We supply robot sorting decks to garment warehouses, where each robot carries one bag to its chute. We need a small tilt-tray sorting robot for these decks, to be sold as part of our systems.

1. Volume is 2,000 a year. It is a middle-priced product: fleets are large, but a dead robot blocks a lane.
2. It carries 5 kg, in bags up to 280 x 200 mm lying flat. The tray and its tipping drive must stand 100 N.
3. It tips the goods off to its right within 1 s. Bags with a friction of up to 0.6 must slide out. The chute's edge stands 175 mm from the lane's centre and 95 mm above the deck.
4. With the tray down it turns on the spot inside a 470 mm circle and is at most 300 mm high. It weighs at most 12 kg empty.
5. It runs at 2.4 m/s or more with a full tray. It must see a black parcel on the track and stop within 2 m.
6. The deck is indoors and dry, with steps of up to 3 mm between tiles. Some lanes get direct sun. Guide magnets and 13.56 MHz ISO 15693 tags are already in the deck.
7. It charges itself at our dock, which has two sprung fingers 50 mm apart, 42 mm above the deck, giving 12 A at 24 V. A charge takes at most 20 minutes and lasts an hour's work.
8. One person changes the battery with hand tools, without taking off the body's cover.
9. A closing tray may press on a caught finger with at most 140 N. It must lift off by hand, with power on or off.
10. It stops by itself when the deck's radio falls silent.

---

The loads come first. A full robot is about 15 kg, 10 of its own and 5 of goods. The tray must stand 100 N, and I take that load through the tipping drive too. Turning on the spot settles the running gear: two driven wheels on one axle in the middle, with a caster ahead and one behind. Steered wheels would need room to swing, and four fixed wheels would scrub the tiles at every turn. The body's ends are arcs of 210 mm radius about the turning centre, so turning sweeps hardly more than the robot's own length.

**Where the hinge has to go**

A hinge under the tray's middle would balance the load, but the geometry rules it out. The lip lies about 155 mm from the middle and 60 above the hinge. Tipped 45 degrees about the middle, it would end 152 mm out and 27 above the deck, which is inside the robot's own body. I put the hinge 120 mm toward the open side and 95 above the deck. The lip then ends about 187 mm out and 112 high, over the chute's edge. At the corners of a 280 mm bag the lip is cut back and ends about 172 out, but nearly 30 above that edge, so the bag slides across.

The price is torque. 100 N at 120 mm is 12 N m, and the tray with its arms adds a little over 1, so about 13 N m. The robot stays upright: 100 N on the lip's middle, 27 mm beyond the tread's edge, gives 3 N m, against 98 N x 0.16 m = 16 N m from its own weight. At the lip's front corner it tips: about the line from tyre to front caster, 11 N m stand against 98 N x 0.104 m = 10. A skid under the chassis must catch it there.

The tray's floor rises 7.5 degrees toward the lip, so bags stay in while it drives. Tipped by 45 degrees it slopes down at 37.5, and tan 37.5 = 0.77 beats a friction of 0.6.

**Pulled open, let down on a spring**

A gearmotor straight on the hinge would need all 13 N m, and something to stop it gently at both ends. A screw drive would have the force, but it would hold a caught finger fast. I choose a crank of 20 mm throw, a 90 mm rod and a 52 mm lever on the tray's arms. Both ends of the stroke are dead centres, so the tray starts and stops softly without a brake. The crank parks 5 degrees past the lower one, on a pin.

The wheels' 65 W servo drives the crank too, through a 60:1 planetary head: 0.155 x 60 x 0.73 = 6.8 N m. At mid-stroke, where the leverage is poorest, that is 6.8 / 0.020 = 340 N in the rod and 340 x 0.052 = 17.7 N m at the hinge. At the motor's 4000 rpm the 185 degree stroke takes 0.46 s; at 3000 it would take 0.62, too long for the stickiest bags.

The rod's head pulls a trunnion between the arms to open the tray. A spring of 15 to 31 N pushes the trunnion back. If a hand is in the way, the rod slides up to 28.5 mm through the trunnion and the crank runs home alone. That covers the last 32 degrees of closing; held open further, the tray is pushed by the motor. With the crank home, the tray can be lifted by about 32 degrees, with power on or off.

The driver limits this motor's torque to 10 N m, or 500 N in the rod. The crank turns in three 6803 bearings, one at the gearhead and a pair in front. A single front bearing would take 500 x (1 + 22.5/23) = 990 N, over its static rating of about 0.9 kN. The pair's middle is 20.5 mm from the rear bearing and 25 mm from the rod, so the two share 500 x (1 + 25/20.5) = 1,110 N. Without the limit, the motor's peak of about 18 N m would overload them too. Near a dead centre, a jammed tray could overload them even so, so the driver must lower its limit there with the crank's angle. One milled aluminium stand carries gearhead, bearings and hinge shaft, so the rod's force runs in a short loop and not through bent sheet.

The wheel motors fill the middle of the body, so the two arms stand 78 mm ahead of the tray's centre, 54 apart. In motion 100 N x 78 / 54 shifts 144 N from the front arm to the rear one. At rest the tray sits on four rubber pads on the shell.

**Wheels, and a step between tiles**

Each wheel has a 65 W servo with a 5:1 head: 0.155 x 5 x 0.95 = 0.74 N m at 800 rpm, which on a 65 mm tyre is 2.7 m/s. Two wheels push 2 x 0.74 / 0.0325 = 46 N. Stopping 15 kg at 2.6 m/s² takes 39 N and 2.7² / 5.2 = 1.4 m. Each wheel has its own shaft in two 6001 bearings, so the gearhead gives torque and carries no wheel load.

With both casters unsprung, a step would lift the tyres off the deck. The rear one is unsprung, and the front one rides on a 16 mm plunger in a ball bushing, with 3.5 mm of travel up and 2.5 down. Its spring gives 19 N at rest and 1.6 N/mm. A plain sleeve would be cheaper, but the step also pushes sideways, and rolling balls don't bind. In a hard stop the plunger lands on a rubber bumper.

**Supply, eyes and wires**

The pack is lithium titanate, 24 V and 3 Ah, because it takes all that the dock can give. Full, it stands at 28 V and the dock gives 24, so the power board has a buck-boost charger: 24 x 12 x 0.95 / 28 = 9.8 A, and 3 Ah take 18 minutes. Two nickel-plated copper pads, 30 x 20 mm, meet the dock's fingers. They lie 1.5 mm below their rims, so nothing flat bridges them. The pack leaves sideways through a door in the skirt, held by two screws from below.

A range finder looks along the track and a wide obstacle sensor covers the body's width, both behind a dark window. Two Hall arrays read the magnets and a flush reader takes the tags. No wire crosses the hinge: a fixed Hall switch sees a magnet on the front arm. The lead to the window's sensors has a 200 mm loop, so the shell can be laid aside while still plugged in.

**Making 2,000 a year**

Tray, shell, skirt, door and window are injection moulded. A thermoformed tray would need less tooling, but its bosses and ribs would become separate pieces. The tray, shell, skirt and door are ABS. I give the walls 1 degree of draft, and shell and skirt one slide each. The chassis is 3 mm aluminium, laser-cut, with pressed studs. Bridges and straps are 2 mm steel, cut and bent. The drive brackets are slices of an extruded profile, with bearing seat and gearhead pilot bored in one set-up. Shafts are turned. Motors, bearings, casters, reader and range finder are bought.

Drives and casters are built aside and go onto the chassis first, then boards, straps and shelf. The tilt drive is built on the bench, where its nuts are in reach, and screwed in from below. Skirt, wheels and shell follow. The tray drops onto the arms' tabs and is held by two long screws from the nose. The battery and its door come last.

**What I can promise**

- Volume: the processes suit it. Price: not costed. How seldom a dead robot will block a lane isn't shown: the life of gearheads, linkage and relays has to be worked out.
- Payload: a 280 x 200 mm bag lies flat on the floor, which is over 220 mm deep at the bag's ends, so that is met. The drive meets 100 N in the tray's middle, with 17.7 N m against 13, or 14 with the hinge spring asked for below (about 20 N x 0.052 m = 1 N m). At the floor's back edge the motor's rated torque falls short: half-way up, 100 N x 0.184 m plus 1 for the tray and 1 for that spring makes 20 N m, before friction. The driver therefore allows 10 N m during the stroke: 10 / 0.020 x 0.052 = 26 N m, so that is met by calculation. The tray at 100 N is to be tested: with the load well off centre I estimate 21 MPa, about what ABS bears lastingly, so there is no margin and the floor must first be thickened further round its mounts.
- Tipping: slope and chute edge are met by calculation. The 1 s is close for the stickiest bags: after the 0.46 s stroke, one with a friction of 0.6 slides at 9.81 x (0.609 - 0.6 x 0.793) = 1.3 m/s² and takes about 0.5 s from the tray's middle to the lip, so 0.96 in all, without the motor's run-up. That is too close to call met: the stickiest bags are to be tested, and slicker ones too. The run-up has to be worked out first; if it eats the last 0.04 s, the gearhead must be faster.
- Size and mass: met, at a turning circle of about 421 mm (limit 470), 270 mm high (300) and an estimated 10 kg (12).
- Speed: met at 2.7 m/s, for 2.4 asked, under hall lamps, missed in direct sun. There the obstacle sensor reaches only about 0.8 m, and the robot slows to 1.7 m/s. Can those lanes be shaded, or will 1.7 m/s do?
- Seeing a black parcel and stopping in 2 m: to be tested. I expect 1.5 m with the sensors' delay. But the range finder looks level, 79 mm up, and a flat bag may lie below its beam; its tilt has to be worked out.
- 3 mm steps: to be tested. A hard stop leaves only about 3 mm under the chassis, so braking on a step may scrape; the chassis's front edge must be bevelled to ride over.
- Magnets and tags: readers fitted, to be tested.
- Dock: the pads fit it. The charge takes 18 minutes by calculation, to be tested because the current tapers off near full. The charger's heat under the shell, 24 x 12 x 0.05 = 14 W, is to be tested too. An hour's work is to be tested; 72 Wh allows an average of 72 W.
- Battery change: met, with two screws, the door and two plugs.
- Caught finger: in the last 32 degrees the tray lifts off by hand, which is met; further open the motor can press on a hand, which is missed. The rod's free travel must grow just past 2 x 20 = 40 mm. That would squeeze its 50 mm spring to 10, less than its coils stack to, so a leg spring on the hinge shaft must replace it and shut the tray no harder. Its wire, its turns and its anchors on arm and stand have to be worked out. Empty, it closes with about 2.2 N m, or 2.2 / 0.033 = 67 N at the carrier's edge, of 140 allowed, which is met. With a 5 kg parcel stuck in the tray it is missed: (2.2 + 5.9) / 0.033 = 245 N. The tray must stay open until light sensors in it see no parcel; their lead will cross the hinge, and its path has to be worked out. They are to be tested with black bags in direct sun.
- Radio loss: a relay cuts motor power and brakes the wheels through a resistor. To be tested.

**What can still catch a hand**

These trade-offs can't stay. The tray isn't locked, so the robot must be carried by its body, which needs two hand grips; their place and their hold on the chassis have to be worked out. There is no guard under the tray, where the gentler closing must protect hands, and no stop button on the robot. One belongs on the tail, but its head is about 30 mm wide, and between the contacts' block and the shell only 21 mm is free, with the main switch in it. That room has to be made. The caster openings give a way to the crank from below, so it must be switched off before it is lifted; a sheet guard inside must close that way, and its shape has to be worked out, clear of the swivelling caster, the front arm and the loom. Opening, the lip stops 17 mm above the chute's edge and can press there with 26 / 0.067 = 390 N or more; the driver must back off when the crank stalls, at a torque still to be worked out.

The rod's longer travel, hinge spring, parcel sensors, grips, stop button, crank guard, skid, tilted range finder, thicker tray floor and bevelled edge aren't in the model that follows. They and the answer on sunlit lanes hold up its release.

design.py (build123d, millimetres) builds the pieces and their assembly, and ends with product, the parts list, where each made piece names the folder of its shop programs. Its other words: bodies: what moves as one, the first standing still; joins: how the copies of a body hold; joints: a tree, each at 0 in the pose drawn; lifted: off the floor for this move; stops: copies that meet at the end of a range; loops: pins that close a linkage; followers: pushed along until they touch; rolls: how it runs on the floor; springs: their two ends; order: each copy with the way it comes from, and how far; show: about six seconds of the product at work; along: threaded on before the wire is fixed; bends: pressed aside as the other moves; carries: the load of its use; yearly: how many are made in a year; spec: the ratings, loads, sizes and flows of such a product; drives: what moves each axis; tools: tool points with their payload; harnesses: wires and cables with their ends, holds and runs, cut to length. Part 1 of 3:

FILE: design.py
"""Tilt-tray sorting robot: two driven wheels on one axle, and a scoop that a crank tips to one side.

X runs along the body with the front at -X; the tray empties toward +Y.
"""
import functools
import math

from build123d import *


ON_FACE = (Align.CENTER, Align.CENTER, Align.MIN)
UNDER_FACE = (Align.CENTER, Align.CENTER, Align.MAX)
SIDES = (-1, 1)
CLEAR = {3: 3.4, 4: 4.5, 5: 5.5, 6: 6.2, 8: 8.4}
SINK = {4: 9, 6: 13.5}  # seats of ISO 10642 heads
DRAFT = 1
SLOPE = math.tan(math.radians(DRAFT))
SHEET, BEND_R, LEAD_IN = 2, 2, 0.4


def grid(x, y, pitch_x, pitch_y):
    """Corners of a rectangle about x, y; two points if one pitch is nil."""
    return sorted({(x + i * pitch_x / 2, y + j * pitch_y / 2) for i in SIDES for j in SIDES})


def polar(centre, radius, angle):
    return centre[0] + radius * math.cos(math.radians(angle)), centre[1] + radius * math.sin(math.radians(angle))


def heading(start, end):
    return math.degrees(math.atan2(end[1] - start[1], end[0] - start[0]))


def aim(start, length, centre, radius):
    """The direction of a link from start whose other end lies on a circle, below its centre."""
    span = math.dist(start, centre)
    return heading(start, centre) - math.degrees(math.acos((span ** 2 + length ** 2 - radius ** 2) / (2 * span * length)))


# Shell: its ends are arcs of the turning circle
BODY_R, BODY_W, BODY_BLEND = 210, 326, 125
SHELL_HEM, SHELL_TOP, SHOULDER_R, WALL = 40, 110, 20, 2.5
CEILING = SHELL_TOP - WALL
WHEEL_ARCH = [(0, 67), (52, 60), (85, 51), (146, 39)]
FRONT_ARCH = [(0, 48), (60, 45), (118, 39)]
REAR_ARCH = [(0, 71), (34, 68), (75, 55), (132, 39)]
REAR_NOTCH = [(29, 77), (39, 60)]
POCKET_W, POCKET_FLOOR = 10, 91
POCKETS = [(x, s * y, s * a) for s in SIDES for x, y, a in ((-129, 137, 118), (-51, 151, 90), (51, 151, 90), (160, 113, 42))]
PADS = grid(0, 0, 328, 100)
PAD_D, PAD_H, PAD_FLANGE, PAD_STEM = 13, 8, 30, 6
VENTS, VENT_L, VENT_W = [(152, 80), (143, 102)], 22, 5
RIB_T, RIB_H = 1.5, 6
SHELL_RIBS = [(-128, 0, 240, 90), (-25, 0, 280, 90), (60, 0, 276, 90), (126, 0, 252, 90), (0, -64, 344, 0), (73, 64, 196, 0)]

# Window, in a smoke tint that passes a fifth of the lamps' light and 88% from 850 nm on; over the unlit inside it looks black.
# The wide obstacle sensor lies half a millimetre behind it, the range finder beside that
WINDOW = [(123, 89), (117, 79), (46, 79), (39, 70)]
WINDOW_T, WINDOW_LAP, WINDOW_BACK, WINDOW_DRAFT = 1.5, 2.5, -154, 0.6
SENSOR_X, SENSOR_Y, SENSOR_Z, SENSOR_PITCH, SENSOR_H = -205.8, -5, 79, 34, 1.5
SENSOR_PEGS = grid(SENSOR_Y, SENSOR_Z, SENSOR_PITCH, 0)
PEG_D, PEG_L, PEG_SEAT_D, PEG_SEAT_L = 3, 5, 4, 2
BAFFLE, BAFFLE_T, APERTURE_D, APERTURE_PITCH = (9, 5, 1), 0.5, 3, 4  # keeps the emitter's glare off the receiver
RANGER_L, RANGER_W, RANGER_DEPTH, RANGER_PITCH = 42, 15, 16, 36
RANGER_NOSE, RANGER_NOSE_L, RANGER_EAR, RANGER_PEG_D, RANGER_SEAT_D = (23, 11), 5, 1.6, 2, 3.4
RANGER_X, RANGER_Y = -198.2, SENSOR_PEGS[1][0] + RANGER_PITCH / 2  # its ears' seat; it shares a peg with the sensor board
RANGER_PEGS = grid(RANGER_Y, SENSOR_Z, RANGER_PITCH, 0)
RANGER_BAFFLE, RANGER_BAFFLE_T = (3, RANGER_NOSE[1], 0.5), 3  # foam between its two lenses, squeezed against the pane

# Skirt
SKIRT_TOP, SKIRT_INSET, SKIRT_EDGE_R, SKIRT_FLANGE = 80, 3.7, 5, 14
SKIRT_BROW = [(-140, 81), (-150, 63), (-220, 63), (-220, 81)]
WELL_W, WELL_Y, WELL_TOP = 73, 137.5, 69
WELL_GATE_W, WELL_GATE_TOP = 48, 57
PORT_X, CONTACT_Z, SWITCH_Z = 199, 42, 68
CONTACT_L, CONTACT_W, CONTACT_T, CONTACT_PITCH = 30, 20, 4, 50
CONTACT_RIM = CONTACT_T + 1.5  # nothing flat bridges the two plates
HATCH_FROM, HATCH_TO, HATCH_TOP, HATCH_GAP = 39.5, 120, 49, 0.3  # the battery's way out
HATCH_KNEE, HATCH_LOW = 88, 41.5  # its top falls with the shell's hem, so that door and pack pass under it
LEDGE_W, LEDGE_Y, CHEEK_H, CHEEK_PLAY = 14, 144, 12, 0.3  # the ledge over the hatch carries the one short pillar
DOOR_BOSSES, DOOR_RIBS, DOOR_RIB_H = grid(80, 135, 36, 0), (73, 87), 9
SKIRT_POSTS = [*grid(-168, 0, 0, 182), *grid(-85, 0, 0, 288), (70, -145), (137, 126), *grid(172, 0, 0, 170)]
SKIRT_EAR_D, SKIRT_EAR_T, SKIRT_HOLE = 12, 3, 5
SWITCH_CUT = (19.2, 13)  # panel cut-out of a 21 x 15 rocker switch

# Tray
TRAY_L, TRAY_W, TRAY_TOP, TRAY_WALL = 353, 315, 270, 3
TRAY_BACK_L, TRAY_END_W, TRAY_CORNER_R = 210, 189, 200
KEEL_Y, KEEL_Z, FLOOR_ANGLE = -92, 122, 7.5
SCOOP_ANGLE, SCOOP_R, TRAY_BLEND = 44, 60, 5
END_WALL_Y, END_WALL_R = 103, 84
END_WALL_FOOT_R = 10  # each end wall runs out into the floor
FLOOR_RIBS, FLOOR_RIB_PITCH, FLOOR_RIB_W, FLOOR_RIB_H = 11, 23, 5, 0.8
TRAY_BOSS_D, BEAD_OUT, BEAD_H = 14, 1.2, 3
INSERT_D, INSERT_L, INSERT_BOSS_D = 5, 6, 10.5  # seat of an M4 heat-set insert
SWELL_D, SWELL_FLAT_D, SWELL_H = 56, 30, TRAY_WALL / 4  # the floor thickens round each mount

# Chassis
GROUND, CHASSIS_T, CHASSIS_INSET = 8, 3, 7
DECK = GROUND + CHASSIS_T
STANDOFF_HOLE, DOWEL_D = 4.2, 4
NOSE_X, NOSE_LAP = -175, 3  # the plate ends at the front caster; ahead of it the skirt is the floor, 11 above the deck
PILLAR_AF, PILLAR_L, PILLAR_NOTCH = 7, POCKET_FLOOR - DECK, 8.8
PILLAR_EAR_R = 6  # the plate's edge keeps this far from each pillar's clinch stud
PILLAR_SPIGOT_D, PILLAR_PLAY = 5, 0.6  # the shell's screws seat on the spigots, not on the plastic
PILLAR_TAPPED, PILLAR_DRILLED, SHORT_PILLAR_L = 10, 12.5, POCKET_FLOOR - HATCH_TOP

# Wheels; stations along the axle count outward from the gearhead's face
TYRE_D, TYRE_W, TYRE_EDGE_R, OVER_WHEELS = 65, 25, 5, 330
AXLE_Z = TYRE_D / 2
HUB_D, DISH_D, DISH_FLOOR_D, DISH_DEPTH = 46, 43, 32, 5
HUB_SCREWS = [polar((0, 0), 10, a) for a in (90, 210, 330)]
HUB_HOLE, HUB_SINK_D, HUB_SINK = 3.2, 6, 3.2
GEAR_FACE_Y = 99
HUB_OUT = OVER_WHEELS / 2 - GEAR_FACE_Y
HUB_IN = HUB_OUT - TYRE_W
HUB_CROWN_D, HUB_LIP, HUB_RECESS_D, HUB_RECESS = 51, 3, 10.5, 5
HUB_KNURL = 0.5  # depth of the knurl on the crown, which is primed for the tyre
WASHER_SEAT_D, WASHER_SEAT = 15.5, 1.5

# Wheel drives
MOTOR_D, DRIVE_MOTOR_L, TILT_MOTOR_L = 42, 98, 124
PILOT_D, PILOT_H = 25, 2  # face of a 42 mm planetary gearhead
GEAR_BOLTS = [polar((0, 0), 17.5, a) for a in (45, 135, 225, 315)]
OUTPUT_D, OUTPUT_L, OUTPUT_KEY = 8, 16, (3, 11)
GEAR_KEY_W, GEAR_KEYWAY = 3, 1.4  # DIN 6885 key 3 x 3 on each gearhead's shaft, and its depth in the hub
BEARING_ID, BEARING_OD, BEARING_W, BEARING_GAP = 12, 28, 8, 4  # 6001
BRACKET_L, BRACKET_W, BRACKET_TOP, BRACKET_CORE = 34, 46, 22, 22
FOOT_W, FOOT_T = 74, 8
BRACKET_BOLTS = grid(0, BRACKET_L / 2, 60, 19)
BRACKET_DOWELS = grid(0, BRACKET_L / 2, 60, 0)
BEARING_SEAT = BRACKET_L - 2 * BEARING_W - BEARING_GAP
CAP_W, CAP_HOLE = 38, 18
COLLAR_D, SHOULDER_D, SHAFT_START, SHAFT_END = 21, 16.6, 2.5, 49.5
SET_SCREW_AT, ACCESS_D = 7, 5  # the set screw takes the play off the key; it is tightened last, through the bracket's top
END_THREAD, END_DRILLED = 12, 14.5
KEY_W, KEY_L, KEY_AT, KEY_FLOOR, KEYWAY_TOP = 4, 10, 43.2, 3.5, 7.8  # DIN 6885 A 4 x 4
FLANGE_D, FLANGE_NECK_D, FLANGE_START, FLANGE_BACK, FLANGE_FACE = 30, 24, BRACKET_L + BEARING_GAP, 40, 50
FLANGE_RIM_D = FLANGE_D - 0.06

# Casters
CASTER_X, CASTER_D, CASTER_W, CASTER_TRAIL, CASTER_H = 150, 40, 16, 14, 49
STEM_D, STEM_L, BRIDGE_W, CASTER_OPENING = 8, 15, 42, 73
CASTER_LEG_Y, CASTER_FOOT_Y = 43, 63
CASTER_STUDS = grid(0, 0, 22, 108)

# The front caster's plunger rolls in a ball bushing, so a step's side load doesn't bind it. Its spring gives 19 N on the deck and 1.6 N/mm:
# at a 3 mm step the empty robot's tyres keep 45 N or more, and push 14 N at most.
# In a hard stop it sits on its bumper, with the chassis still 3 above the deck
BUMP, DROOP = 3.5, 2.5
SPRING_WIRE, SPRING_D, SPRING_COILS, SPRING_FREE = 2, 33, 3.5, 47.5
SPRING_SEAT, SPRING_SEAT_D, BUMPER_D, BUMPER_BORE, BUMPER_T = CASTER_H + 3, 35, 27, 17, 3
GUIDE_BORE, GUIDE_D, GUIDE_L, GUIDE_FLANGE, GUIDE_FLANGE_T = 16, 28, 37, 37, 6  # LMK16UU
GUIDE_BOLTS = [polar((0, 0), 19, a) for a in (45, 135, 225, 315)]
GUIDE_SINK_D, GUIDE_SINK = 7.5, 4.1  # the LMK16UU's counterbores for M4 cap screws
GUIDE_FOOT = SPRING_SEAT + BUMPER_T + BUMP
GUIDE_TOP = GUIDE_FOOT + GUIDE_L
SPRING_TOP = GUIDE_TOP - GUIDE_FLANGE_T - SHEET
PLUNGER_D, PLUNGER_L, PLUNGER_TAPPED, PLUNGER_DRILLED = GUIDE_BORE, 50, 14, 18
PLUNGER_PINS, PLUNGER_PIN_D, PLUNGER_PIN_DEPTH = grid(0, 0, 7, 0), 3, 6  # a pin spanner in its top holds it, so the balls' track is unbroken
PLUNGER_GROOVE_D, PLUNGER_GROOVE_W, PLUNGER_GROOVE_AT = 12, 1.35, GUIDE_TOP + DROOP - SPRING_SEAT  # DIN 6799 size 12
BRIDGE_PATH, FRONT_BRIDGE_PATH = ([(-CASTER_FOOT_Y, DECK + SHEET / 2), (-CASTER_LEG_Y, DECK + SHEET / 2), (-CASTER_LEG_Y, z + SHEET / 2),
                                   (CASTER_LEG_Y, z + SHEET / 2), (CASTER_LEG_Y, DECK + SHEET / 2), (CASTER_FOOT_Y, DECK + SHEET / 2)] for z in (CASTER_H, SPRING_TOP))

# Tilt arms and their slots
ARM_X, ARM_PITCH, ARM_T = -78, 54, 4
ARMS = [ARM_X + s * ARM_PITCH / 2 for s in SIDES]
SLOT_Y, SLOT_L, SLOT_W = 70, 138, 7
SEAL, SEAL_SLIT, SEAL_T = (17, SLOT_L + 4, 3), (ARM_T - 0.8, SLOT_L - 6, 1), 1  # its lips wipe the arm; beyond it the slit stays open

# Tray carrier: it drops onto a tab of each arm, and two screws from the nose clamp its saddle between the arms
CARRIER_TOP, CARRIER_Y, CARRIER_L, CARRIER_W, CARRIER_T = 129.5, 45, 260, 84, 5
ARM_TOP, TAB_W, TAB_H, TAB_PLAY = CARRIER_TOP - CARRIER_T, 14, 4.5, (0.8, 0.3)
SADDLE_L, SADDLE_W, SADDLE_H, SADDLE_CHAMFER = ARM_PITCH - ARM_T - 0.2, 50, 10, 1.5
SADDLE_BOLTS = grid(0, 0, 30, 22)
ARM_SCREWS = grid(CARRIER_Y, ARM_TOP - SADDLE_H / 2, 38, 0)
TRAY_MOUNTS = grid(0, CARRIER_Y, 240, 60)

# Tilt linkage as y, z: both ends of the stroke are dead centres. The crank parks past the lower one, on a pin
HINGE, CRANK_AXIS = (120, 95), (20, 76)
THROW, ROD_L, LEVER, PAST_CENTRE = 20, 90, 52, 5
CRANK_ANGLE = aim(CRANK_AXIS, ROD_L + THROW, HINGE, LEVER) + PAST_CENTRE
CRANK_PIN = polar(CRANK_AXIS, THROW, CRANK_ANGLE)
ROD_ANGLE = aim(CRANK_PIN, ROD_L, HINGE, LEVER)
LEVER_PIN = polar(CRANK_PIN, ROD_L, ROD_ANGLE)
STROKE = 180 + PAST_CENTRE
TILT_RANGE = [heading(HINGE, LEVER_PIN) - heading(HINGE, polar(CRANK_AXIS, reach, aim(CRANK_AXIS, reach, HINGE, LEVER))) for reach in (ROD_L + THROW, ROD_L - THROW)]
ARM_OUTLINE = [(131, 106, 10), (88, 106, 8), (74, ARM_TOP, 4),
               (CARRIER_Y + TAB_W / 2, ARM_TOP, 0), (CARRIER_Y + TAB_W / 2, ARM_TOP + TAB_H, 2), (CARRIER_Y - TAB_W / 2, ARM_TOP + TAB_H, 2), (CARRIER_Y - TAB_W / 2, ARM_TOP, 0),
               (18, ARM_TOP, 4), (18, 113, 4), (45, 104, 20), (106, 81, 12), (115, 32, 9), (136, 32, 9)]
MAGNET_AT, MAGNET_D, LEVEL_PITCH, LEVEL_T = (82, 96), 6, 19, 3
LEVEL_DROP = 3  # the switch faces the magnet's lower rim, so a tray that a finger holds open is out of its sight
LEVEL_AT = (MAGNET_AT[0], MAGNET_AT[1] - LEVEL_DROP)
LEVEL_STUDS = grid(*LEVEL_AT, LEVEL_PITCH, 0)
HINGE_D, BUSH_D, BUSH_FLANGE, PIN_D = 10, 12, 1, 6
HINGE_SHAFT_D, HINGE_SEAT_D, HINGE_PRESS, HINGE_COLLAR_D = HINGE_D - 0.04, 14, 0.04, 16
HINGE_SHOULDER = (ARM_PITCH - ARM_T) / 2 - BUSH_FLANGE - 0.15
CLIP_GROOVE_D, CLIP_GROOVE_W, CLIP_AT, HINGE_L = 8, 1.05, (ARM_PITCH + ARM_T) / 2 + 0.5, 67  # DIN 6799 size 8

# The rod's head pulls a trunnion between the arms to tip the tray, but only a spring of 15 to 31 N pushes it back. On a finger the rod slides through,
# the crank runs home alone, and the tray can be lifted by 32 degrees, power on or off, until the trunnion meets the rod's sleeve.
# Emptied, it shuts with 2.2 N m: 50 N on a finger under the saddle, 12 N under the rib.
# A parcel on the lip can't throw the tray over: at 46 degrees the trunnion meets the stand
TRUNNION_D, TRUNNION_AF, TRUNNION_HEAD_L, TILT_STOP = 12, 11, 13, 46
STOP_ANGLE = heading(HINGE, LEVER_PIN) - TILT_STOP
SLEEVE_AF, SLEEVE_NUT, SLEEVE_D, SLEEVE_L, SLEEVE_TAPPED = 11, 4, 8.6, 26, 8
ROD_SPRING_WIRE, ROD_SPRING_D, ROD_SPRING_COILS, ROD_SPRING_FREE = 1, 11, 17.5, 76
ROD_WASHER = (12, 6.4, 1.6)

# One stand holds gearhead, crank bearings and hinge shaft; stations along the crank shaft count forward from the gearhead's face
MOTOR_FACE_X, STAND_L, STAND_STEP, STAND_STEP_Y, STAND_SOLE = -44.5, 33, 10, 52, 10
STAND_X = MOTOR_FACE_X - STAND_L
STAND_OUTLINE = [(38, DECK, 0.5), (142, DECK, 0.5), (142, 105.5, 16), (106, 105.5, 12), (90, 98, 12), (-2, 98, 12), (-2, 54, 12), (24, 54, 8), (38, 40, 8)]
STAND_STOP = [polar(polar(polar(HINGE, LEVER, STOP_ANGLE), TRUNNION_D / 2, STOP_ANGLE - 90), run, STOP_ANGLE) for run in (-30, 18)]
STAND_VOID = [(47, DECK + STAND_SOLE, 6.5), (133, DECK + STAND_SOLE, 6.5), (133, STAND_STOP[0][1], 8), *((*end, 8) for end in STAND_STOP), (47, STAND_STOP[1][1], 6.5)]
STAND_BOLTS, STAND_DOWELS = (grid((STAND_L - STAND_STEP) / 2, 90, *pitch) for pitch in ((12, 68), (0, 40)))
TILT_PILOT_D, TILT_SHAFT_D, TILT_SHAFT_L, TILT_KEY = 26, 10, 20, (3.5, 17.5)
JOURNAL_D, JOURNAL_W, CRANK_COLLAR_D, STAND_LIP, STAND_LIP_D = 17, 5, 19.5, 2, 23  # 6803, in the pilot's own bore
JOURNALS = (PILOT_H + 1, STAND_L - STAND_LIP - 2 * JOURNAL_W, STAND_L - STAND_LIP - JOURNAL_W)  # the front two share the rod's force
CRANK_SEAT, CRANK_T, CRANK_HUB_R, CRANK_TIP_R, CRANK_AF = STAND_L + 0.5, 10, 13, 9, 14
CRANK_SHAFT_END, CRANK_SHAFT_AF, CRANK_SHAFT_CHAMFER = CRANK_SEAT + CRANK_T - 0.5, CRANK_AF - 0.03, 2
CRANK_X = MOTOR_FACE_X - CRANK_SEAT - CRANK_T
CRANK_FLANK = math.degrees(math.acos((CRANK_HUB_R - CRANK_TIP_R) / THROW))
CRANK_STOP = polar(CRANK_PIN, CRANK_TIP_R + PIN_D / 2, CRANK_ANGLE + CRANK_FLANK)
STOP_SEAT_D = PIN_D - 0.02  # press seat of an ISO 2338 m6 pin
BALL_W, ROD_END_L, SHORT_SPACER_L = 9, 30, 3  # ISO 12240-4 rod end, M6
ROD_X = CRANK_X - SHORT_SPACER_L - BALL_W / 2
ROD_SPRING_SEATS, ROD_WASHER_AT = (ROD_END_L + SLEEVE_NUT, ROD_L - TRUNNION_AF / 2), ROD_L + TRUNNION_AF / 2
RELIEF = ROD_SPRING_SEATS[1] - ROD_END_L - SLEEVE_L

# Stand of the level switch
LEVEL_X, SWITCH_STAND_BOLTS = -111, grid(-95, 54, 0, 24)
SWITCH_STAND_PATH = [(-85, DECK + SHEET / 2), (LEVEL_X + SHEET / 2, DECK + SHEET / 2), (LEVEL_X + SHEET / 2, SHELL_TOP)]
SWITCH_CHEEK = [(32, 0, 0), (76, 0, 0), (76, 68, 10), (99, 88, 6), (99, 104, 6), (64, 104, 6), (32, 30, 10)]

# Turned spacers as outside, bore, length
SPACERS = {"inner": (16, 12.1, BEARING_GAP), "outer": (27.9, 24, BEARING_GAP), "short": (10, CLEAR[PIN_D], SHORT_SPACER_L)}
MOUTH = 0.3  # chamfer of small bores

# Battery, shelf, boards and sensors
BATTERY_X, BATTERY_W, BATTERY_L, BATTERY_H = 75, 68, 250, 32
BATTERY_SOCKETS = {"XT60": (80, 29, 8.4, 15.7), "Micro-Fit 2x1": (98, 34, 4.4, 9)}  # in the end behind the door, as x, z, width, height
STRAP_Y, STRAP_W, STRAP_FOOT, FOAM_T = 62, 30, 17, 6
FOAM, FOAM_FREE = (50, 12, 2), 8
STRAP_TOP = DECK + BATTERY_H + FOAM_T + SHEET
STRAP_LEG = BATTERY_W / 2 + 0.5 + SHEET / 2
STRAP_PATH = [(-STRAP_LEG - STRAP_FOOT, DECK + SHEET / 2), (-STRAP_LEG, DECK + SHEET / 2), (-STRAP_LEG, STRAP_TOP - SHEET / 2),
              (STRAP_LEG, STRAP_TOP - SHEET / 2), (STRAP_LEG, DECK + SHEET / 2), (STRAP_LEG + STRAP_FOOT, DECK + SHEET / 2)]
STRAP_BOLT_PITCH, SHELF_BOLT_PITCH = 92, 40
SHELF_W, SHELF_LIP, SHELF_TOP = 104, 20, STRAP_TOP + SHEET
BAY_END, SHELF_END = BATTERY_L / 2 + 0.5, 131
SHELF_PATH = [(-BAY_END - SHEET / 2, STRAP_TOP - SHELF_LIP), (-BAY_END - SHEET / 2, STRAP_TOP + SHEET / 2), (SHELF_END, STRAP_TOP + SHEET / 2)]
MOTOR_REST, MOTOR_REST_T, MOTOR_REST_X = (24, 14, 2), 2.5, 55
SHELF_BOLTS = grid(BATTERY_X, 0, SHELF_BOLT_PITCH, 2 * STRAP_Y)
BOARD_T, BOARD_HOLE, BOARD_CORNER_R = 1.6, 3.2, 2
BOARDS = {"driver": {"size": (104, 112), "pitch": (94, 102), "at": (BATTERY_X, -64, STRAP_TOP + 12)},
          "power": {"size": (104, 80), "pitch": (94, 70), "at": (BATTERY_X, 90, STRAP_TOP + 12)},
          "main": {"size": (66, 88), "pitch": (58, 80), "at": (-75, -84, GROUND + 8)},
          "hall": {"size": (20, 56), "pitch": (0, 48), "at": (-124, 95, GROUND + 6)},
          "sensor": {"size": (42, 13), "pitch": (SENSOR_PITCH, 0)}}
READER_X, READER_L, READER_W, READER_H, READER_EAR = -70, 48, 46, 14, 2.5
READER_BOLTS = grid(READER_X, 0, 62, 0)
AERIAL_X, AERIAL_Z, AERIAL_L, AERIAL_W, AERIAL_T = -88, 66, 36, 14, 0.5
TIE_MOUNT_H = 4
# Tie mounts as x, y, z, the way the bundle runs, and what they stick to
TIE_MOUNTS = {"loom left": (-106, -22, DECK, 90, "Chassis-1"), "loom right": (-106, 17, DECK, 110, "Chassis-1"), "loom fork": (-121, 48, DECK, 90, "Chassis-1"),
              "link right": (-32, 42, DECK, -90, "Chassis-1"), "link left": (-32, -22, DECK, -90, "Chassis-1"), "sensor": (-150, -76, DECK, 180, "Chassis-1"),
              "phases": (94, 34, SHELF_TOP, -45, "Board shelf-1"), "feedback": (54, -2, SHELF_TOP, 0, "Board shelf-1"), "supply": (114, 16, SHELF_TOP, -90, "Board shelf-1"),
              "CAN": (0, -116, AXLE_Z + BRACKET_TOP, 0, "Drive bracket-1"), "switch": (CASTER_X + 2, 24, CASTER_H + SHEET, 135, "Caster bridge-1"),
              "battery": (135, 106, DECK, -80, "Chassis-1"),
              "nose": (-157, -82, CEILING, 120, "Shell-1"), "window": (-178, -30, CEILING, 90, "Shell-1")}

# Pin order of the boards' sockets
PHASES, FEEDBACK = ("U", "V", "W"), ("HU", "HV", "HW", "A", "B")
LINK_PINS = ("+5V", "GND", "MOTOR_ON", "BYPASS_ON", "BAT_SENSE", "DOCK_SENSE", "BAT_TEMP", "VM_SENSE", "DUMP_SENSE")
CAN_PINS, SENSOR_PINS = ("CANH", "CANL", "GND"), ("+3V3", "GND", "SDA", "SCL", "+5V", "GREEN", "RED")
SOCKETS = {
    "power": {"J4": ("SW_IN", "VSW"), "J5": LINK_PINS, "J6": ("BAT_TEMP", "GND")},
    "driver": {"J2": CAN_PINS, **{f"J{3 + 2 * k}": [f"{m}_{p}" for p in PHASES] for k, m in enumerate("LTR")},
               **{f"J{4 + 2 * k}": ["+5V", "GND", *(f"{m}_{s}" for s in FEEDBACK)] for k, m in enumerate("LTR")}},
    "main": {"J1": LINK_PINS, "J2": CAN_PINS, "J5": SENSOR_PINS, "J6": ("+5V", "GND", "LEVEL"), "J7": ("+5V", "GND", "TAG_TX", "TAG_RX"),
             "J9": ("+5V", "GND", "RANGE_TX", "RANGE_RX"),
             **{ref: ["+3V3", "GND", *(f"HALL_{side}{n}" for n in range(1, 5))] for ref, side in (("J3", "L"), ("J4", "R"))}},
    "hall": {"J1": ["+3V3", "GND", *(f"OUT{n}" for n in range(1, 5))]},
    "sensor": {"J1": SENSOR_PINS}}

# Fixings in the chassis; what stands in the way of drives and battery is screwed from below, so that they slide out over a flat deck
DRIVE_SCREWS = [(x, s * (GEAR_FACE_Y + z)) for s in SIDES for x, z in BRACKET_BOLTS] + [(STAND_X + x, y) for x, y in STAND_BOLTS]
*PILLARS, SHORT_PILLAR = sorted(((x, y) for x, y, _ in POCKETS), key=lambda p: HATCH_FROM < p[0] < HATCH_TO and p[1] > 0)
M4_STUDS = [(s * CASTER_X + x, y) for s in SIDES for x, y in CASTER_STUDS] + grid(BATTERY_X, 0, STRAP_BOLT_PITCH, 2 * STRAP_Y) + PILLARS
DOWELS = [(x, s * (GEAR_FACE_Y + z)) for s in SIDES for x, z in BRACKET_DOWELS] + [(STAND_X + x, y) for x, y in STAND_DOWELS]
HALL_BOARDS = [(BOARDS["hall"]["at"][0], s * BOARDS["hall"]["at"][1], BOARDS["hall"]["at"][2]) for s in SIDES]
HALL_POSTS = [p for x, y, _ in HALL_BOARDS for p in grid(x, y, *BOARDS["hall"]["pitch"])]
MAIN_POSTS = grid(*BOARDS["main"]["at"][:2], *BOARDS["main"]["pitch"])
SHELF_POSTS = [p for name in ("driver", "power") for p in grid(*BOARDS[name]["at"][:2], *BOARDS[name]["pitch"])]


# ---------------------------------------------------------------- shared sketches and features

def downward(z):
    return Plane((0, 0, z), x_dir=(1, 0, 0), z_dir=(0, 0, -1))


def mirrored(half):
    """A row of points and, before it, its mirror image."""
    return [(-u, v) for u, v in reversed(half) if u] + list(half)


def rounded(corners):
    """A polygon of x, y, corner radius."""
    with BuildSketch() as outline:
        with BuildLine():
            Polyline([c[:2] for c in corners], close=True)
        make_face()
        for x, y, radius in corners:
            if radius:
                fillet(outline.vertices().sort_by_distance((x, y, 0))[0], radius)
    return outline.sketch


def body_plan(inset, rear=None, front=-BODY_R):
    """The body's outline from above; rear and front cut a flat across tail and nose."""
    with BuildSketch() as plan:
        Circle(BODY_R - inset)
        Rectangle(3 * BODY_R, BODY_W - 2 * inset, mode=Mode.INTERSECT)
        fillet([v for v in plan.vertices() if abs(v.Y) > 1], BODY_BLEND - inset)
        if rear:
            with Locations((front, 0)):
                Rectangle(rear - front, BODY_W, align=(Align.MIN, Align.CENTER), mode=Mode.INTERSECT)
    return plan.sketch


def bent_section(path, thickness=SHEET, radius=BEND_R):
    """The section of a sheet whose middle follows path through square bends."""
    ways = [(Vector(b) - Vector(a)).normalized() for a, b in zip(path, path[1:])]
    left, right = [], []
    for point, before, after in zip(path, [ways[0], *ways], [*ways, ways[-1]]):
        turn = round(before.cross(after).Z)
        across = (before + after if turn else before).rotate(Axis.Z, 90) * thickness / 2
        for row, side in ((left, 1), (right, -1)):
            corner = Vector(point) + across * side
            row.append((corner.X, corner.Y, 0 if not turn else radius if turn == side else radius + thickness))
    return rounded(right + left[::-1])


def turned(profile):
    """A body of revolution about Z from radius, z."""
    with BuildPart() as piece:
        with BuildSketch(Plane.XZ):
            with BuildLine():
                Polyline(profile, close=True)
            make_face()
        revolve(axis=Axis.Z)
    return piece.part


def ring(outside, bore, length):
    with BuildPart() as piece:
        Cylinder(outside / 2, length, align=ON_FACE)
        Hole(bore / 2)
    return piece.part


# ---------------------------------------------------------------- shell, window, skirt

@functools.cache
def shell_body(inset):
    """The shell's skin, or a surface parallel to it."""
    with BuildPart() as body:
        with BuildSketch(Plane.XY.offset(SHELL_HEM)):
            add(body_plan(inset))
        extrude(amount=SHELL_TOP - inset - SHELL_HEM, taper=DRAFT)
        fillet(body.edges().group_by(Axis.Z)[-1], SHOULDER_R - inset)
    return body.part


def screw_pockets(grow):
    """The eight pockets in the shoulder, open outward."""
    depth = SHELL_TOP + 1 - POCKET_FLOOR + grow
    with BuildPart() as pockets:
        with BuildSketch(downward(SHELL_TOP + 1)):
            with Locations([Location((x, y), angle) for x, y, angle in POCKETS]), Locations((10, 0)):
                SlotCenterToCenter(20, POCKET_W + 2 * grow + 4 * SLOPE * depth)
        extrude(amount=depth, taper=2 * DRAFT)
    return pockets.part


def window_prism(grow, taper=0):
    with BuildPart() as prism:
        with BuildSketch(Plane((WINDOW_BACK, 0, 0), x_dir=(0, -1, 0), z_dir=(-1, 0, 0))):
            with BuildLine():
                Polyline(mirrored(WINDOW), close=True)
            make_face()
            if grow:
                offset(amount=grow, kind=Kind.INTERSECTION)
        extrude(amount=BODY_R / 2, taper=taper)
    return prism.part


def make_shell():
    with BuildPart() as room:
        add(shell_body(WALL))
        add(screw_pockets(WALL), mode=Mode.SUBTRACT)
        for x, y, length, angle in SHELL_RIBS:
            with BuildSketch(downward(CEILING + 0.5)):
                with Locations((x, -y)):
                    Rectangle(length, RIB_T, rotation=angle)
            extrude(amount=RIB_H + 0.5, taper=DRAFT, mode=Mode.SUBTRACT)
    with BuildPart() as shell:
        add(shell_body(0))
        add(room.part, mode=Mode.SUBTRACT)
        add(screw_pockets(0), mode=Mode.SUBTRACT)
        # The hem rises over each wheel, at the nose and over the charge port
        for plane, arch, length in ((Plane.XZ.offset(-BODY_R), WHEEL_ARCH, 2 * BODY_R),
                                    (Plane.YZ.offset(-BODY_R - 1), FRONT_ARCH, BODY_R), (Plane.YZ.offset(1), REAR_ARCH, BODY_R)):
            with BuildSketch(plane):
                with BuildLine():
                    hem = Spline(mirrored(arch))
                    Line(hem @ 1, hem @ 0)
                make_face()
            extrude(amount=length, dir=plane.z_dir, mode=Mode.SUBTRACT)
        with BuildSketch(Plane.YZ):
            Polygon(mirrored(REAR_NOTCH)[::-1], align=None)
        extrude(amount=BODY_R + 1, mode=Mode.SUBTRACT)
        add(window_prism(0) - shell_body(2 * WALL), mode=Mode.SUBTRACT)
        with BuildSketch(Plane.XY.offset(SHELL_TOP)):
            with Locations([(x, SLOT_Y) for x in ARMS]):
                SlotOverall(SLOT_L, SLOT_W, rotation=90)
            with Locations(VENTS):
                SlotOverall(VENT_L, VENT_W)
            with Locations(PADS):
                Circle(PAD_STEM / 2)
        extrude(amount=-WALL, mode=Mode.SUBTRACT)
        with Locations([(x, y, POCKET_FLOOR) for x, y, _ in POCKETS]):
            Hole((PILLAR_SPIGOT_D + PILLAR_PLAY) / 2, WALL)
    return shell.part


def window_body():
    """The lens and its flange before they are hollowed."""
    with BuildPart() as body:
        add(window_prism(0, WINDOW_DRAFT) & shell_body(0))
        add(window_prism(WINDOW_LAP) & shell_body(WALL + 0.05))
        add(shell_body(WALL + WINDOW_T), mode=Mode.SUBTRACT)
    return body.part


def peg(seat_d, seat_l, diameter):
    """A drafted seat behind z = 0 and a stud for a push-on clip ahead of it."""
    seat, root, tip = seat_d / 2, diameter / 2, diameter / 2 - SLOPE * PEG_L
    return turned([(0, -seat_l), (seat, -seat_l), (seat - SLOPE * seat_l, 0), (root, 0), (tip, PEG_L - LEAD_IN), (tip - LEAD_IN, PEG_L), (0, PEG_L)])


def make_window():
    with BuildPart() as window:
        add(window_body())
        add(window_prism(-WINDOW_T, WINDOW_DRAFT) & shell_body(WINDOW_T), mode=Mode.SUBTRACT)
        # Pegs for the sensor board and the range finder
        with Locations([Plane((SENSOR_X, *place), z_dir=(1, 0, 0)) for place in SENSOR_PEGS]):
            add(peg(PEG_SEAT_D, PEG_SEAT_L, PEG_D))
        for place, seat in zip(RANGER_PEGS, ((PEG_D, RANGER_X - SENSOR_X), (RANGER_SEAT_D, PEG_SEAT_L))):
            with Locations(Plane((RANGER_X, *place), z_dir=(1, 0, 0))):
                add(peg(*seat, RANGER_PEG_D))
    return window.part


def make_range_baffle():
    with BuildPart() as baffle:
        with BuildSketch():
            RectangleRounded(*RANGER_BAFFLE)
        extrude(amount=RANGER_BAFFLE_T)
    return baffle.part


def make_sensor_baffle():
    with BuildPart() as baffle:
        with BuildSketch():
            RectangleRounded(*BAFFLE)
            with GridLocations(APERTURE_PITCH, 0, 2, 1):
                Circle(APERTURE_D / 2, mode=Mode.SUBTRACT)
        extrude(amount=BAFFLE_T)
    return baffle.part


def make_rest_pad():
    with BuildPart() as pad:
        with BuildSketch():
            SlotOverall(PAD_FLANGE, PAD_D + 1)
        extrude(amount=1.5)
        Cylinder(PAD_D / 2, PAD_H, align=ON_FACE)
        fillet(pad.edges().sort_by(Axis.Z)[-1], 0.6)
        # Barbed stem
        add(turned([(0, 0), (PAD_STEM / 2, 0), (PAD_STEM / 2, -WALL), (PAD_STEM / 2 + 0.7, -WALL),
                    (PAD_STEM / 2 + 0.7, -WALL - 0.6), (2, -WALL - 4), (0, -WALL - 4)]))
    return pad.part


def make_slot_seal():
    with BuildPart() as seal:
        with BuildSketch():
            RectangleRounded(*SEAL)
            RectangleRounded(*SEAL_SLIT, mode=Mode.SUBTRACT)
        extrude(amount=SEAL_T)
    return seal.part


@functools.cache
def skirt_body(inset):
    """The skirt as a solid with its two wheel wells, or the room inside it."""
    with BuildPart() as body:
        with BuildSketch(downward(SKIRT_TOP)):
            add(body_plan(SKIRT_INSET + inset, PORT_X - inset))
        extrude(amount=SKIRT_TOP - DECK - inset, taper=DRAFT)
        fillet(body.edges().group_by(Axis.Z)[0], SKIRT_EDGE_R - inset)
        with BuildSketch(Plane.XY.offset(DECK)):
            with Locations(grid(0, 0, 0, 2 * WELL_Y + WELL_W)):
                RectangleRounded(WELL_W + 2 * inset, WELL_W + 2 * inset, 2.5 + inset)
        extrude(amount=WELL_TOP + inset - DECK, taper=DRAFT, mode=Mode.SUBTRACT)
    return body.part


def port_openings():
    """Holes in the tail for the contact screws and the main switch"""
    with BuildPart() as openings:
        with BuildSketch(Plane.YZ.offset(PORT_X - 2 * WALL)):
            with Locations(grid(0, CONTACT_Z, CONTACT_PITCH, 0)):
                Circle(CLEAR[4] / 2)
            with Locations((0, SWITCH_Z)):
                Rectangle(*SWITCH_CUT)
        extrude(amount=BODY_R / 5)
    return openings.part


def well_gates():
    """Notches in the wheel wells that drop over the drives"""
    half = WELL_GATE_W / 2
    with BuildPart() as gates:
        with BuildSketch(*[Plane.XZ.offset(s * WELL_Y) for s in SIDES]):
            add(rounded([(-half - 1, 0, 0), (half + 1, 0, 0), (half, WELL_GATE_TOP, 12), (-half, WELL_GATE_TOP, 12)]))
        extrude(amount=2 * WALL, both=True)
    return gates.part


def hatch(gap):
    """The battery's way through the skirt, or the outline of its door"""
    left, right, top, lean = HATCH_FROM + gap, HATCH_TO - gap, HATCH_TOP - gap, SLOPE * (HATCH_TOP - GROUND)
    with BuildPart() as way:
        with BuildSketch(Plane.XZ.offset(-BAY_END)):
            add(rounded([(left, GROUND, 0), (right, GROUND, 0), (right - lean, HATCH_LOW - gap, 3 - gap), (HATCH_KNEE, top, 3 - gap), (left + lean, top, 3 - gap)]))
        extrude(amount=BAY_END - BODY_W / 2)
    return way.part


def pillar_notches():
    """The pillars pass the skirt's flange and stand on the chassis"""
    with BuildPart() as notches:
        with BuildSketch(Plane.XY.offset(DECK)):
            with Locations([Location((x, y), angle) for x, y, angle in POCKETS if (x, y) in PILLARS]), Locations((-3, 0)):
                SlotCenterToCenter(6, PILLAR_NOTCH)
        extrude(amount=SKIRT_EDGE_R, taper=-DRAFT)
    return notches.part


def pillar_ledge():
    """Over the hatch; its two cheeks brace it and keep the short pillar from turning"""
    x, reach, outward = SHORT_PILLAR[0], BODY_W / 2 - LEDGE_Y, (Align.CENTER, Align.MIN)
    with BuildPart() as ledge:
        with BuildSketch(Plane.XY.offset(HATCH_TOP)):
            with Locations((x, LEDGE_Y)):
                RectangleRounded(LEDGE_W, reach, 1, align=outward)
        extrude(amount=WALL, taper=DRAFT)
        with BuildSketch(Plane.XY.offset(HATCH_TOP + WALL)):
            with Locations(grid(x, LEDGE_Y + 1, PILLAR_AF + CHEEK_PLAY + RIB_T, 0)):
                Rectangle(RIB_T, reach, align=outward)
        extrude(amount=CHEEK_H, taper=DRAFT / 2)
        add(skirt_body(WALL / 2), mode=Mode.INTERSECT)
        with Locations((*SHORT_PILLAR, HATCH_TOP + WALL)):
            Hole((PILLAR_SPIGOT_D + PILLAR_PLAY) / 2, WALL)
    return ledge.part


def make_skirt():
    with BuildPart() as opening:
        with BuildSketch(Plane.XY.offset(DECK)):
            add(body_plan(SKIRT_INSET + SKIRT_FLANGE, CASTER_X + CASTER_OPENING / 2, NOSE_X + NOSE_LAP))
            with Locations((-CASTER_X, 0)):
                Circle(CASTER_OPENING / 2)
            with Locations(grid(0, 0, 0, 2 * WELL_Y + WELL_W)):
                RectangleRounded(WELL_W + 2 * WALL + 2, WELL_W + 2 * WALL + 2, 6, mode=Mode.SUBTRACT)
        extrude(amount=WALL)
    with BuildPart() as skirt:
        add(skirt_body(0))
        for room in (skirt_body(WALL), opening.part, well_gates(), hatch(0), pillar_notches(), port_openings()):
            add(room, mode=Mode.SUBTRACT)
        add(pillar_ledge())
        with BuildSketch(Plane.XZ):
            Polygon(SKIRT_BROW[::-1], align=None)
        extrude(amount=BODY_R, both=True, mode=Mode.SUBTRACT)
        # Ears that drop over standoffs, on which the screws seat
        with Locations([(x, y, DECK + SKIRT_EAR_T) for x, y in SKIRT_POSTS]):
            Cylinder(SKIRT_EAR_D / 2, SKIRT_EAR_T, align=UNDER_FACE)
            Hole(SKIRT_HOLE / 2, SKIRT_EAR_T)
    return skirt.part


def make_battery_door():
    """Flush with the skirt; its two ribs keep the battery in its bay"""
    with BuildPart() as door:
        add(skirt_body(0))
        add(skirt_body(WALL), mode=Mode.SUBTRACT)
        with BuildSketch(Plane.XY.offset(DECK)):
            with Locations([(x, BAY_END) for x in DOOR_RIBS]):
                Rectangle(2, BODY_W / 2 - BAY_END, align=(Align.CENTER, Align.MIN))
        add(extrude(amount=DOOR_RIB_H, taper=DRAFT, mode=Mode.PRIVATE) & skirt_body(WALL / 2))
        with BuildSketch(Plane.XY.offset(DECK)):
            with Locations(DOOR_BOSSES):
                Circle(INSERT_BOSS_D / 2)
        extrude(amount=INSERT_L, taper=DRAFT)
        add(hatch(HATCH_GAP), mode=Mode.INTERSECT)
        with Locations(DOOR_BOSSES):
            Hole(INSERT_D / 2)
    return door.part


def make_pillar():
    with BuildPart() as pillar:
        with BuildSketch():
            RegularPolygon(PILLAR_AF / 2, 6, major_radius=False)
        extrude(amount=PILLAR_L - WALL)
        Cylinder(PILLAR_SPIGOT_D / 2, PILLAR_L, align=ON_FACE)
        chamfer(pillar.edges().sort_by(Axis.Z)[-1], MOUTH)
        for z, thread, core in ((0, 4, 3.3), (PILLAR_L, 3, 2.5)):
            with Locations((0, 0, z)):
                Hole(thread / 2, PILLAR_TAPPED)
                Hole(core / 2, PILLAR_DRILLED)
    return pillar.part


def make_short_pillar():
    """Alike at both ends"""
    with BuildPart() as pillar:
        with BuildSketch(Plane.XY.offset(WALL)):
            RegularPolygon(PILLAR_AF / 2, 6, major_radius=False)
        extrude(amount=SHORT_PILLAR_L - 2 * WALL)
        Cylinder(PILLAR_SPIGOT_D / 2, SHORT_PILLAR_L, align=ON_FACE)
        chamfer([pillar.edges().sort_by(Axis.Z)[end] for end in (0, -1)], MOUTH)
        with Locations((0, 0, 0), (0, 0, SHORT_PILLAR_L)):
            Hole(1.5, PILLAR_TAPPED)
            Hole(1.25, PILLAR_DRILLED)
    return pillar.part


def make_contact_block():
    with BuildPart() as block:
        with BuildSketch():
            RectangleRounded(CONTACT_PITCH + CONTACT_L + 8, CONTACT_W + 8, 5)
        extrude(amount=WALL, taper=DRAFT)
        with BuildSketch(Plane.XY.offset(WALL)):
            with GridLocations(CONTACT_PITCH, 0, 2, 1):
                RectangleRounded(CONTACT_L + 4.6, CONTACT_W + 4.6, 4.3)
        extrude(amount=CONTACT_RIM, taper=DRAFT)
        with BuildSketch(downward(WALL + CONTACT_RIM)):
            with GridLocations(CONTACT_PITCH, 0, 2, 1):
                RectangleRounded(CONTACT_L + 0.6, CONTACT_W + 0.6, 2.3)
        extrude(amount=CONTACT_RIM, taper=DRAFT, mode=Mode.SUBTRACT)
        with GridLocations(CONTACT_PITCH, 0, 2, 1):
            Hole(CLEAR[4] / 2)
    return block.part


def make_charge_contact():
    with BuildPart() as contact:
        with BuildSketch():
            RectangleRounded(CONTACT_L, CONTACT_W, 2)
        extrude(amount=CONTACT_T)
        with Locations((0, 0, CONTACT_T)):
            CounterSinkHole(CLEAR[4] / 2, SINK[4] / 2, counter_sink_angle=90)
    return contact.part


# ---------------------------------------------------------------- tray

def tray_floor(y, inset=0):
    """Height of the tray's underside, or of a face parallel to it."""
    return KEEL_Z + (y - KEEL_Y) * math.tan(math.radians(FLOOR_ANGLE)) + inset / math.cos(math.radians(FLOOR_ANGLE))


def tray_plan(inset, lip=0):
    """The rim from below, or with an inset its inner edge; lip runs it out beyond the open side."""
    x, y, back = TRAY_L / 2, TRAY_W / 2, TRAY_BACK_L / 2
    with BuildSketch() as plan:
        with BuildLine():
            Line((0, y), (back, y))
            RadiusArc((back, y), (x, TRAY_END_W / 2), TRAY_CORNER_R)
            Line((x, TRAY_END_W / 2), (x, -END_WALL_Y - 5 - lip))
            RadiusArc((x, -END_WALL_Y - 5 - lip), (back, -y - lip), TRAY_CORNER_R)
            Line((back, -y - lip), (0, -y - lip))
            mirror(about=Plane.YZ)
        make_face()
        fillet([v for v in plan.vertices() if abs(v.X) > 1], 8)
        if inset:
            offset(amount=-inset)
    return plan.sketch


def tray_bead():
    """The rounded lip along the rim, before the scoop is hollowed."""
    with BuildPart() as bead:
        with BuildSketch(downward(TRAY_TOP)):
            add(tray_plan(-BEAD_OUT))
        extrude(amount=BEAD_H)
        fillet(bead.edges().group_by(Axis.Z)[0], 1)
    return bead.part


@functools.cache
def tray_body(inset):
    """The scoop as a solid; with an inset, the room inside it."""
    y, depth = TRAY_W / 2, TRAY_TOP - KEEL_Z + 1
    knee = KEEL_Z + (y + KEEL_Y) * math.tan(math.radians(SCOOP_ANGLE))
    with BuildPart() as body:
        with BuildSketch(downward(TRAY_TOP)):
            add(tray_plan(inset, lip=y))
        extrude(amount=depth, taper=DRAFT)
        with BuildSketch(Plane.YZ):
            add(rounded([(KEEL_Y, KEEL_Z, TRAY_BLEND + 1), (2 * y, tray_floor(2 * y), 0), (2 * y, 2 * TRAY_TOP, 0), (-y, 2 * TRAY_TOP, 0), (-y, knee, SCOOP_R)]))
            if inset:
                offset(amount=-inset)
        extrude(amount=TRAY_L, both=True, mode=Mode.INTERSECT)
        # Floor and scoop blend into the walls; the lip keeps its thickness
        underside = [edge for face in body.faces() if face.normal_at().Z < -0.1 for edge in face.edges()]
        fillet([edge for edge in underside if underside.count(edge) == 1], TRAY_BLEND - inset)
        if not inset:
            with BuildSketch(downward(TRAY_TOP)):
                add(tray_plan(0))
            walls = extrude(amount=depth, taper=DRAFT, mode=Mode.PRIVATE)
            with Locations((0, END_WALL_Y, TRAY_TOP)):
                beyond = Box(2 * TRAY_L, TRAY_W, depth, align=(Align.CENTER, Align.MIN, Align.MAX), mode=Mode.PRIVATE)
            add(beyond - walls, mode=Mode.SUBTRACT)
    return body.part

def make_tray():
    seat = SHELL_TOP + PAD_H
    (pad_x, pad_y), (mount_x, mount_y) = PADS[-1], TRAY_MOUNTS[-1]
    with BuildPart() as underside:
        for places, diameter, foot in ((PADS, TRAY_BOSS_D, seat), (TRAY_MOUNTS, INSERT_BOSS_D, CARRIER_TOP)):
            for x, y in places:
                height = tray_floor(y) + 1.5 - foot
                with Locations((x, y, foot)):
                    Cone(diameter / 2, diameter / 2 + SLOPE * height, height, align=ON_FACE)
        # The floor swells where it bends over the mounts
        with Locations([Location((x, y, tray_floor(y)), (FLOOR_ANGLE, 0, 0)) for x, y in TRAY_MOUNTS]):
            Cone(SWELL_FLAT_D / 2, SWELL_D / 2, SWELL_H, align=UNDER_FACE)
        # Ribs as middle, length, width and lower edge
        ribs = [(0, -pad_y, 2 * pad_x, 2, seat), (0, pad_y, 2 * pad_x, 2, CARRIER_TOP + 1)]
        ribs += [(s * mount_x, (mount_y + TRAY_MOUNTS[0][1]) / 2, 2, mount_y - TRAY_MOUNTS[0][1], CARRIER_TOP) for s in SIDES]
        for x, y, length, width, foot in ribs:
            root = tray_floor(y + width / 2) + 1
            with BuildSketch(downward(root)):
                with Locations((x, -y)):
                    Rectangle(length, width)
            extrude(amount=root - foot, taper=DRAFT)
    with BuildPart() as tray:
        add(tray_body(0))
        add(tray_bead())
        add(underside.part)
        add(tray_body(TRAY_WALL), mode=Mode.SUBTRACT)
        # The end walls sweep down to the floor
        with BuildSketch(Plane.YZ):
            add(rounded([(END_WALL_Y, tray_floor(END_WALL_Y, TRAY_WALL), END_WALL_FOOT_R), (TRAY_W, tray_floor(TRAY_W, TRAY_WALL), 0),
                         (TRAY_W, TRAY_TOP + 10, 0), (0, TRAY_TOP + 10, 0), (0, TRAY_TOP, 0), (END_WALL_Y - 8, TRAY_TOP, END_WALL_R)]))
        extrude(amount=TRAY_L, both=True, mode=Mode.SUBTRACT)
        # Low runners on which bagged goods slide
        floor = Plane((0, 0, tray_floor(0, TRAY_WALL))).rotated((FLOOR_ANGLE, 0, 0))
        with BuildSketch(floor):
            with Locations((0, 29)), GridLocations(FLOOR_RIB_PITCH, 0, FLOOR_RIBS, 1):
                SlotOverall(226, FLOOR_RIB_W, rotation=90)
        extrude(amount=FLOOR_RIB_H, taper=45)
        for x, y in PADS:
            depth = tray_floor(y) - seat
            with Locations((x, y, seat)):
                Cone(TRAY_BOSS_D / 2 - 2, TRAY_BOSS_D / 2 - 2 - SLOPE * depth, depth, align=ON_FACE, mode=Mode.SUBTRACT)
        for x, y in TRAY_MOUNTS:
            with Locations((x, y, CARRIER_TOP)):
                Cylinder(INSERT_D / 2, INSERT_L, align=ON_FACE, mode=Mode.SUBTRACT)
                Cone(INSERT_D / 2, INSERT_D / 2 - 0.2, tray_floor(y) - CARRIER_TOP, align=ON_FACE, mode=Mode.SUBTRACT)
    return tray.part


def make_carrier():
    """Flat, so that no edge leads as the tray shuts"""
    with BuildPart() as carrier:
        with BuildSketch():
            with Locations((0, CARRIER_Y)):
                RectangleRounded(CARRIER_L, CARRIER_W, 10)
            with Locations(TRAY_MOUNTS):
                Circle(CLEAR[4] / 2, mode=Mode.SUBTRACT)
            with Locations((ARM_X, CARRIER_Y)):
                with Locations(SADDLE_BOLTS):
                    Circle(CLEAR[4] / 2, mode=Mode.SUBTRACT)
                with GridLocations(ARM_PITCH, 0, 2, 1):
                    Rectangle(ARM_T + TAB_PLAY[0], TAB_W + TAB_PLAY[1], mode=Mode.SUBTRACT)
        extrude(amount=CARRIER_T)
    return carrier.part


def make_saddle():
    with BuildPart() as saddle:
        Box(SADDLE_L, SADDLE_W, SADDLE_H)
        chamfer(saddle.edges().filter_by(Axis.Y).group_by(Axis.Z)[0], SADDLE_CHAMFER)
        with Locations(SADDLE_BOLTS):
            Hole(2)
        with Locations([Plane.YZ.shift_origin((0, y - CARRIER_Y, 0)) for y, _ in ARM_SCREWS]):
            Hole(CLEAR[4] / 2)
    return saddle.part


# ---------------------------------------------------------------- tilt drive

def bell_crank(inner_face, *holes):
    """An arm, drawn about the hinge; its two bushes go in from the inner face. Further holes are places and a diameter."""
    with BuildPart() as arm:
        with BuildSketch():
            with Locations((-HINGE[0], -HINGE[1])):
                add(rounded(ARM_OUTLINE))
                for places, diameter in holes:
                    with Locations(places):
                        Circle(diameter / 2, mode=Mode.SUBTRACT)
        extrude(amount=ARM_T)
        with Locations([inner_face.shift_origin(inner_face.origin + Vector(place) - Vector(HINGE)) for place in (HINGE, LEVER_PIN)]):
            CounterSinkHole(BUSH_D / 2, BUSH_D / 2 + MOUTH, counter_sink_angle=90)
    return arm.part


def make_tilt_arm():
    return bell_crank(Plane.XY.offset(ARM_T), (ARM_SCREWS, CLEAR[4]), ([MAGNET_AT], MAGNET_D + 0.1))


def make_rear_arm():
    return bell_crank(downward(0), (ARM_SCREWS, 4))


def make_motor_stand():
    """Drawn from its front face; the step in its back clears the rear arm"""
    bore = TILT_PILOT_D / 2
    with BuildPart() as stand:
        with BuildSketch():
            add(rounded(STAND_OUTLINE))
            add(rounded(STAND_VOID), mode=Mode.SUBTRACT)
            with Locations(CRANK_STOP):
                Circle(STOP_SEAT_D / 2, mode=Mode.SUBTRACT)
        extrude(amount=STAND_L)
        with Locations((STAND_STEP_Y, 0, STAND_L - STAND_STEP)):
            Box(BODY_W, SHELL_TOP, STAND_STEP, align=Align.MIN, mode=Mode.SUBTRACT)
        with Locations(CRANK_AXIS):
            add(turned([(0, 0), (STAND_LIP_D / 2, 0), (STAND_LIP_D / 2, STAND_LIP), (bore, STAND_LIP), (bore, STAND_L - LEAD_IN),
                        (bore + LEAD_IN, STAND_L), (0, STAND_L)]), mode=Mode.SUBTRACT)
        with Locations(Plane(CRANK_AXIS, x_dir=(1, 0, 0), z_dir=(0, 0, -1))), Locations(GEAR_BOLTS):
            CounterSinkHole(CLEAR[4] / 2, SINK[4] / 2, counter_sink_angle=90)
        with Locations(Plane(HINGE, z_dir=(0, 0, -1))):
            CounterSinkHole(HINGE_SEAT_D / 2, HINGE_SEAT_D / 2 + MOUTH, counter_sink_angle=90)
        with BuildSketch(Plane.ZX.offset(DECK)):
            with Locations(STAND_BOLTS):
                Circle(2)
            with Locations(STAND_DOWELS):
                Circle(DOWEL_D / 2)
        extrude(amount=STAND_SOLE, mode=Mode.SUBTRACT)
    return stand.part


def make_switch_stand():
    with BuildPart() as stand:
        with BuildSketch(Plane.XZ):
            add(bent_section(SWITCH_STAND_PATH))
        extrude(amount=BODY_W / 2, both=True)
        with BuildSketch(Plane.YZ):
            add(rounded(SWITCH_CHEEK))
            with Locations(LEVEL_AT):
                Circle(4.5, mode=Mode.SUBTRACT)
            with Locations(LEVEL_STUDS):
                Circle(1.5, mode=Mode.SUBTRACT)
        extrude(amount=-BODY_R, mode=Mode.INTERSECT)
        with Locations([(x, y, DECK + SHEET) for x, y in SWITCH_STAND_BOLTS]):
            Hole(CLEAR[5] / 2, SHEET)
    return stand.part


def gear_socket(diameter, length, key, mouth):
    """The keyed bore that takes a gearhead's shaft, with chip room at its end."""
    r = diameter / 2
    with BuildPart() as bore:
        add(turned([(0, mouth), (r + LEAD_IN, mouth), (r, mouth + LEAD_IN), (r, length + 1), (r - 0.25, length + 1), (r - 0.25, length + 2), (0, length + 2)]))
        Box(r + GEAR_KEYWAY, GEAR_KEY_W, key[1] + 0.5, align=(Align.MIN, Align.CENTER, Align.MIN))
    return bore.part


def make_crank_shaft():
    """Its collar lies between the rear bearing and the front pair, which keep the rod's force off the gearhead"""
    r, collar, (rear, front, _) = JOURNAL_D / 2, CRANK_COLLAR_D / 2, JOURNALS
    with BuildPart() as shaft:
        add(turned([(0, rear), (r - LEAD_IN, rear), (r, rear + LEAD_IN), (r, rear + JOURNAL_W), (collar, rear + JOURNAL_W), (collar, front), (r, front),
                    (r, CRANK_SHAFT_END - CRANK_SHAFT_CHAMFER), (r - CRANK_SHAFT_CHAMFER, CRANK_SHAFT_END), (0, CRANK_SHAFT_END)]))
        add(gear_socket(TILT_SHAFT_D, TILT_SHAFT_L, TILT_KEY, rear), mode=Mode.SUBTRACT)
        with BuildSketch(Plane.XY.offset(CRANK_SEAT)):
            Circle(collar)
            RegularPolygon(CRANK_SHAFT_AF / 2, 6, major_radius=False, rotation=30, mode=Mode.SUBTRACT)
        extrude(amount=CRANK_T, mode=Mode.SUBTRACT)
    return shaft.part


def make_crank():
    hub, tip = ([polar(centre, radius, s * CRANK_FLANK) for s in SIDES] for centre, radius in (((0, 0), CRANK_HUB_R), ((THROW, 0), CRANK_TIP_R)))
    with BuildPart() as crank:
        with BuildSketch():
            with BuildLine():
                ThreePointArc(hub[1], (-CRANK_HUB_R, 0), hub[0])
                Line(hub[0], tip[0])
                ThreePointArc(tip[0], (THROW + CRANK_TIP_R, 0), tip[1])
                Line(tip[1], hub[1])
            make_face()
            RegularPolygon(CRANK_AF / 2, 6, major_radius=False, rotation=30, mode=Mode.SUBTRACT)
        extrude(amount=CRANK_T)
        with Locations((THROW, 0, CRANK_T)):
            CounterSinkHole(PIN_D / 2, SINK[PIN_D] / 2, counter_sink_angle=90)
        with Locations(Plane((0, 0, CRANK_T / 2), z_dir=(-1, 0, 0))):
            Cylinder(2, CRANK_HUB_R, align=ON_FACE, mode=Mode.SUBTRACT)
    return crank.part
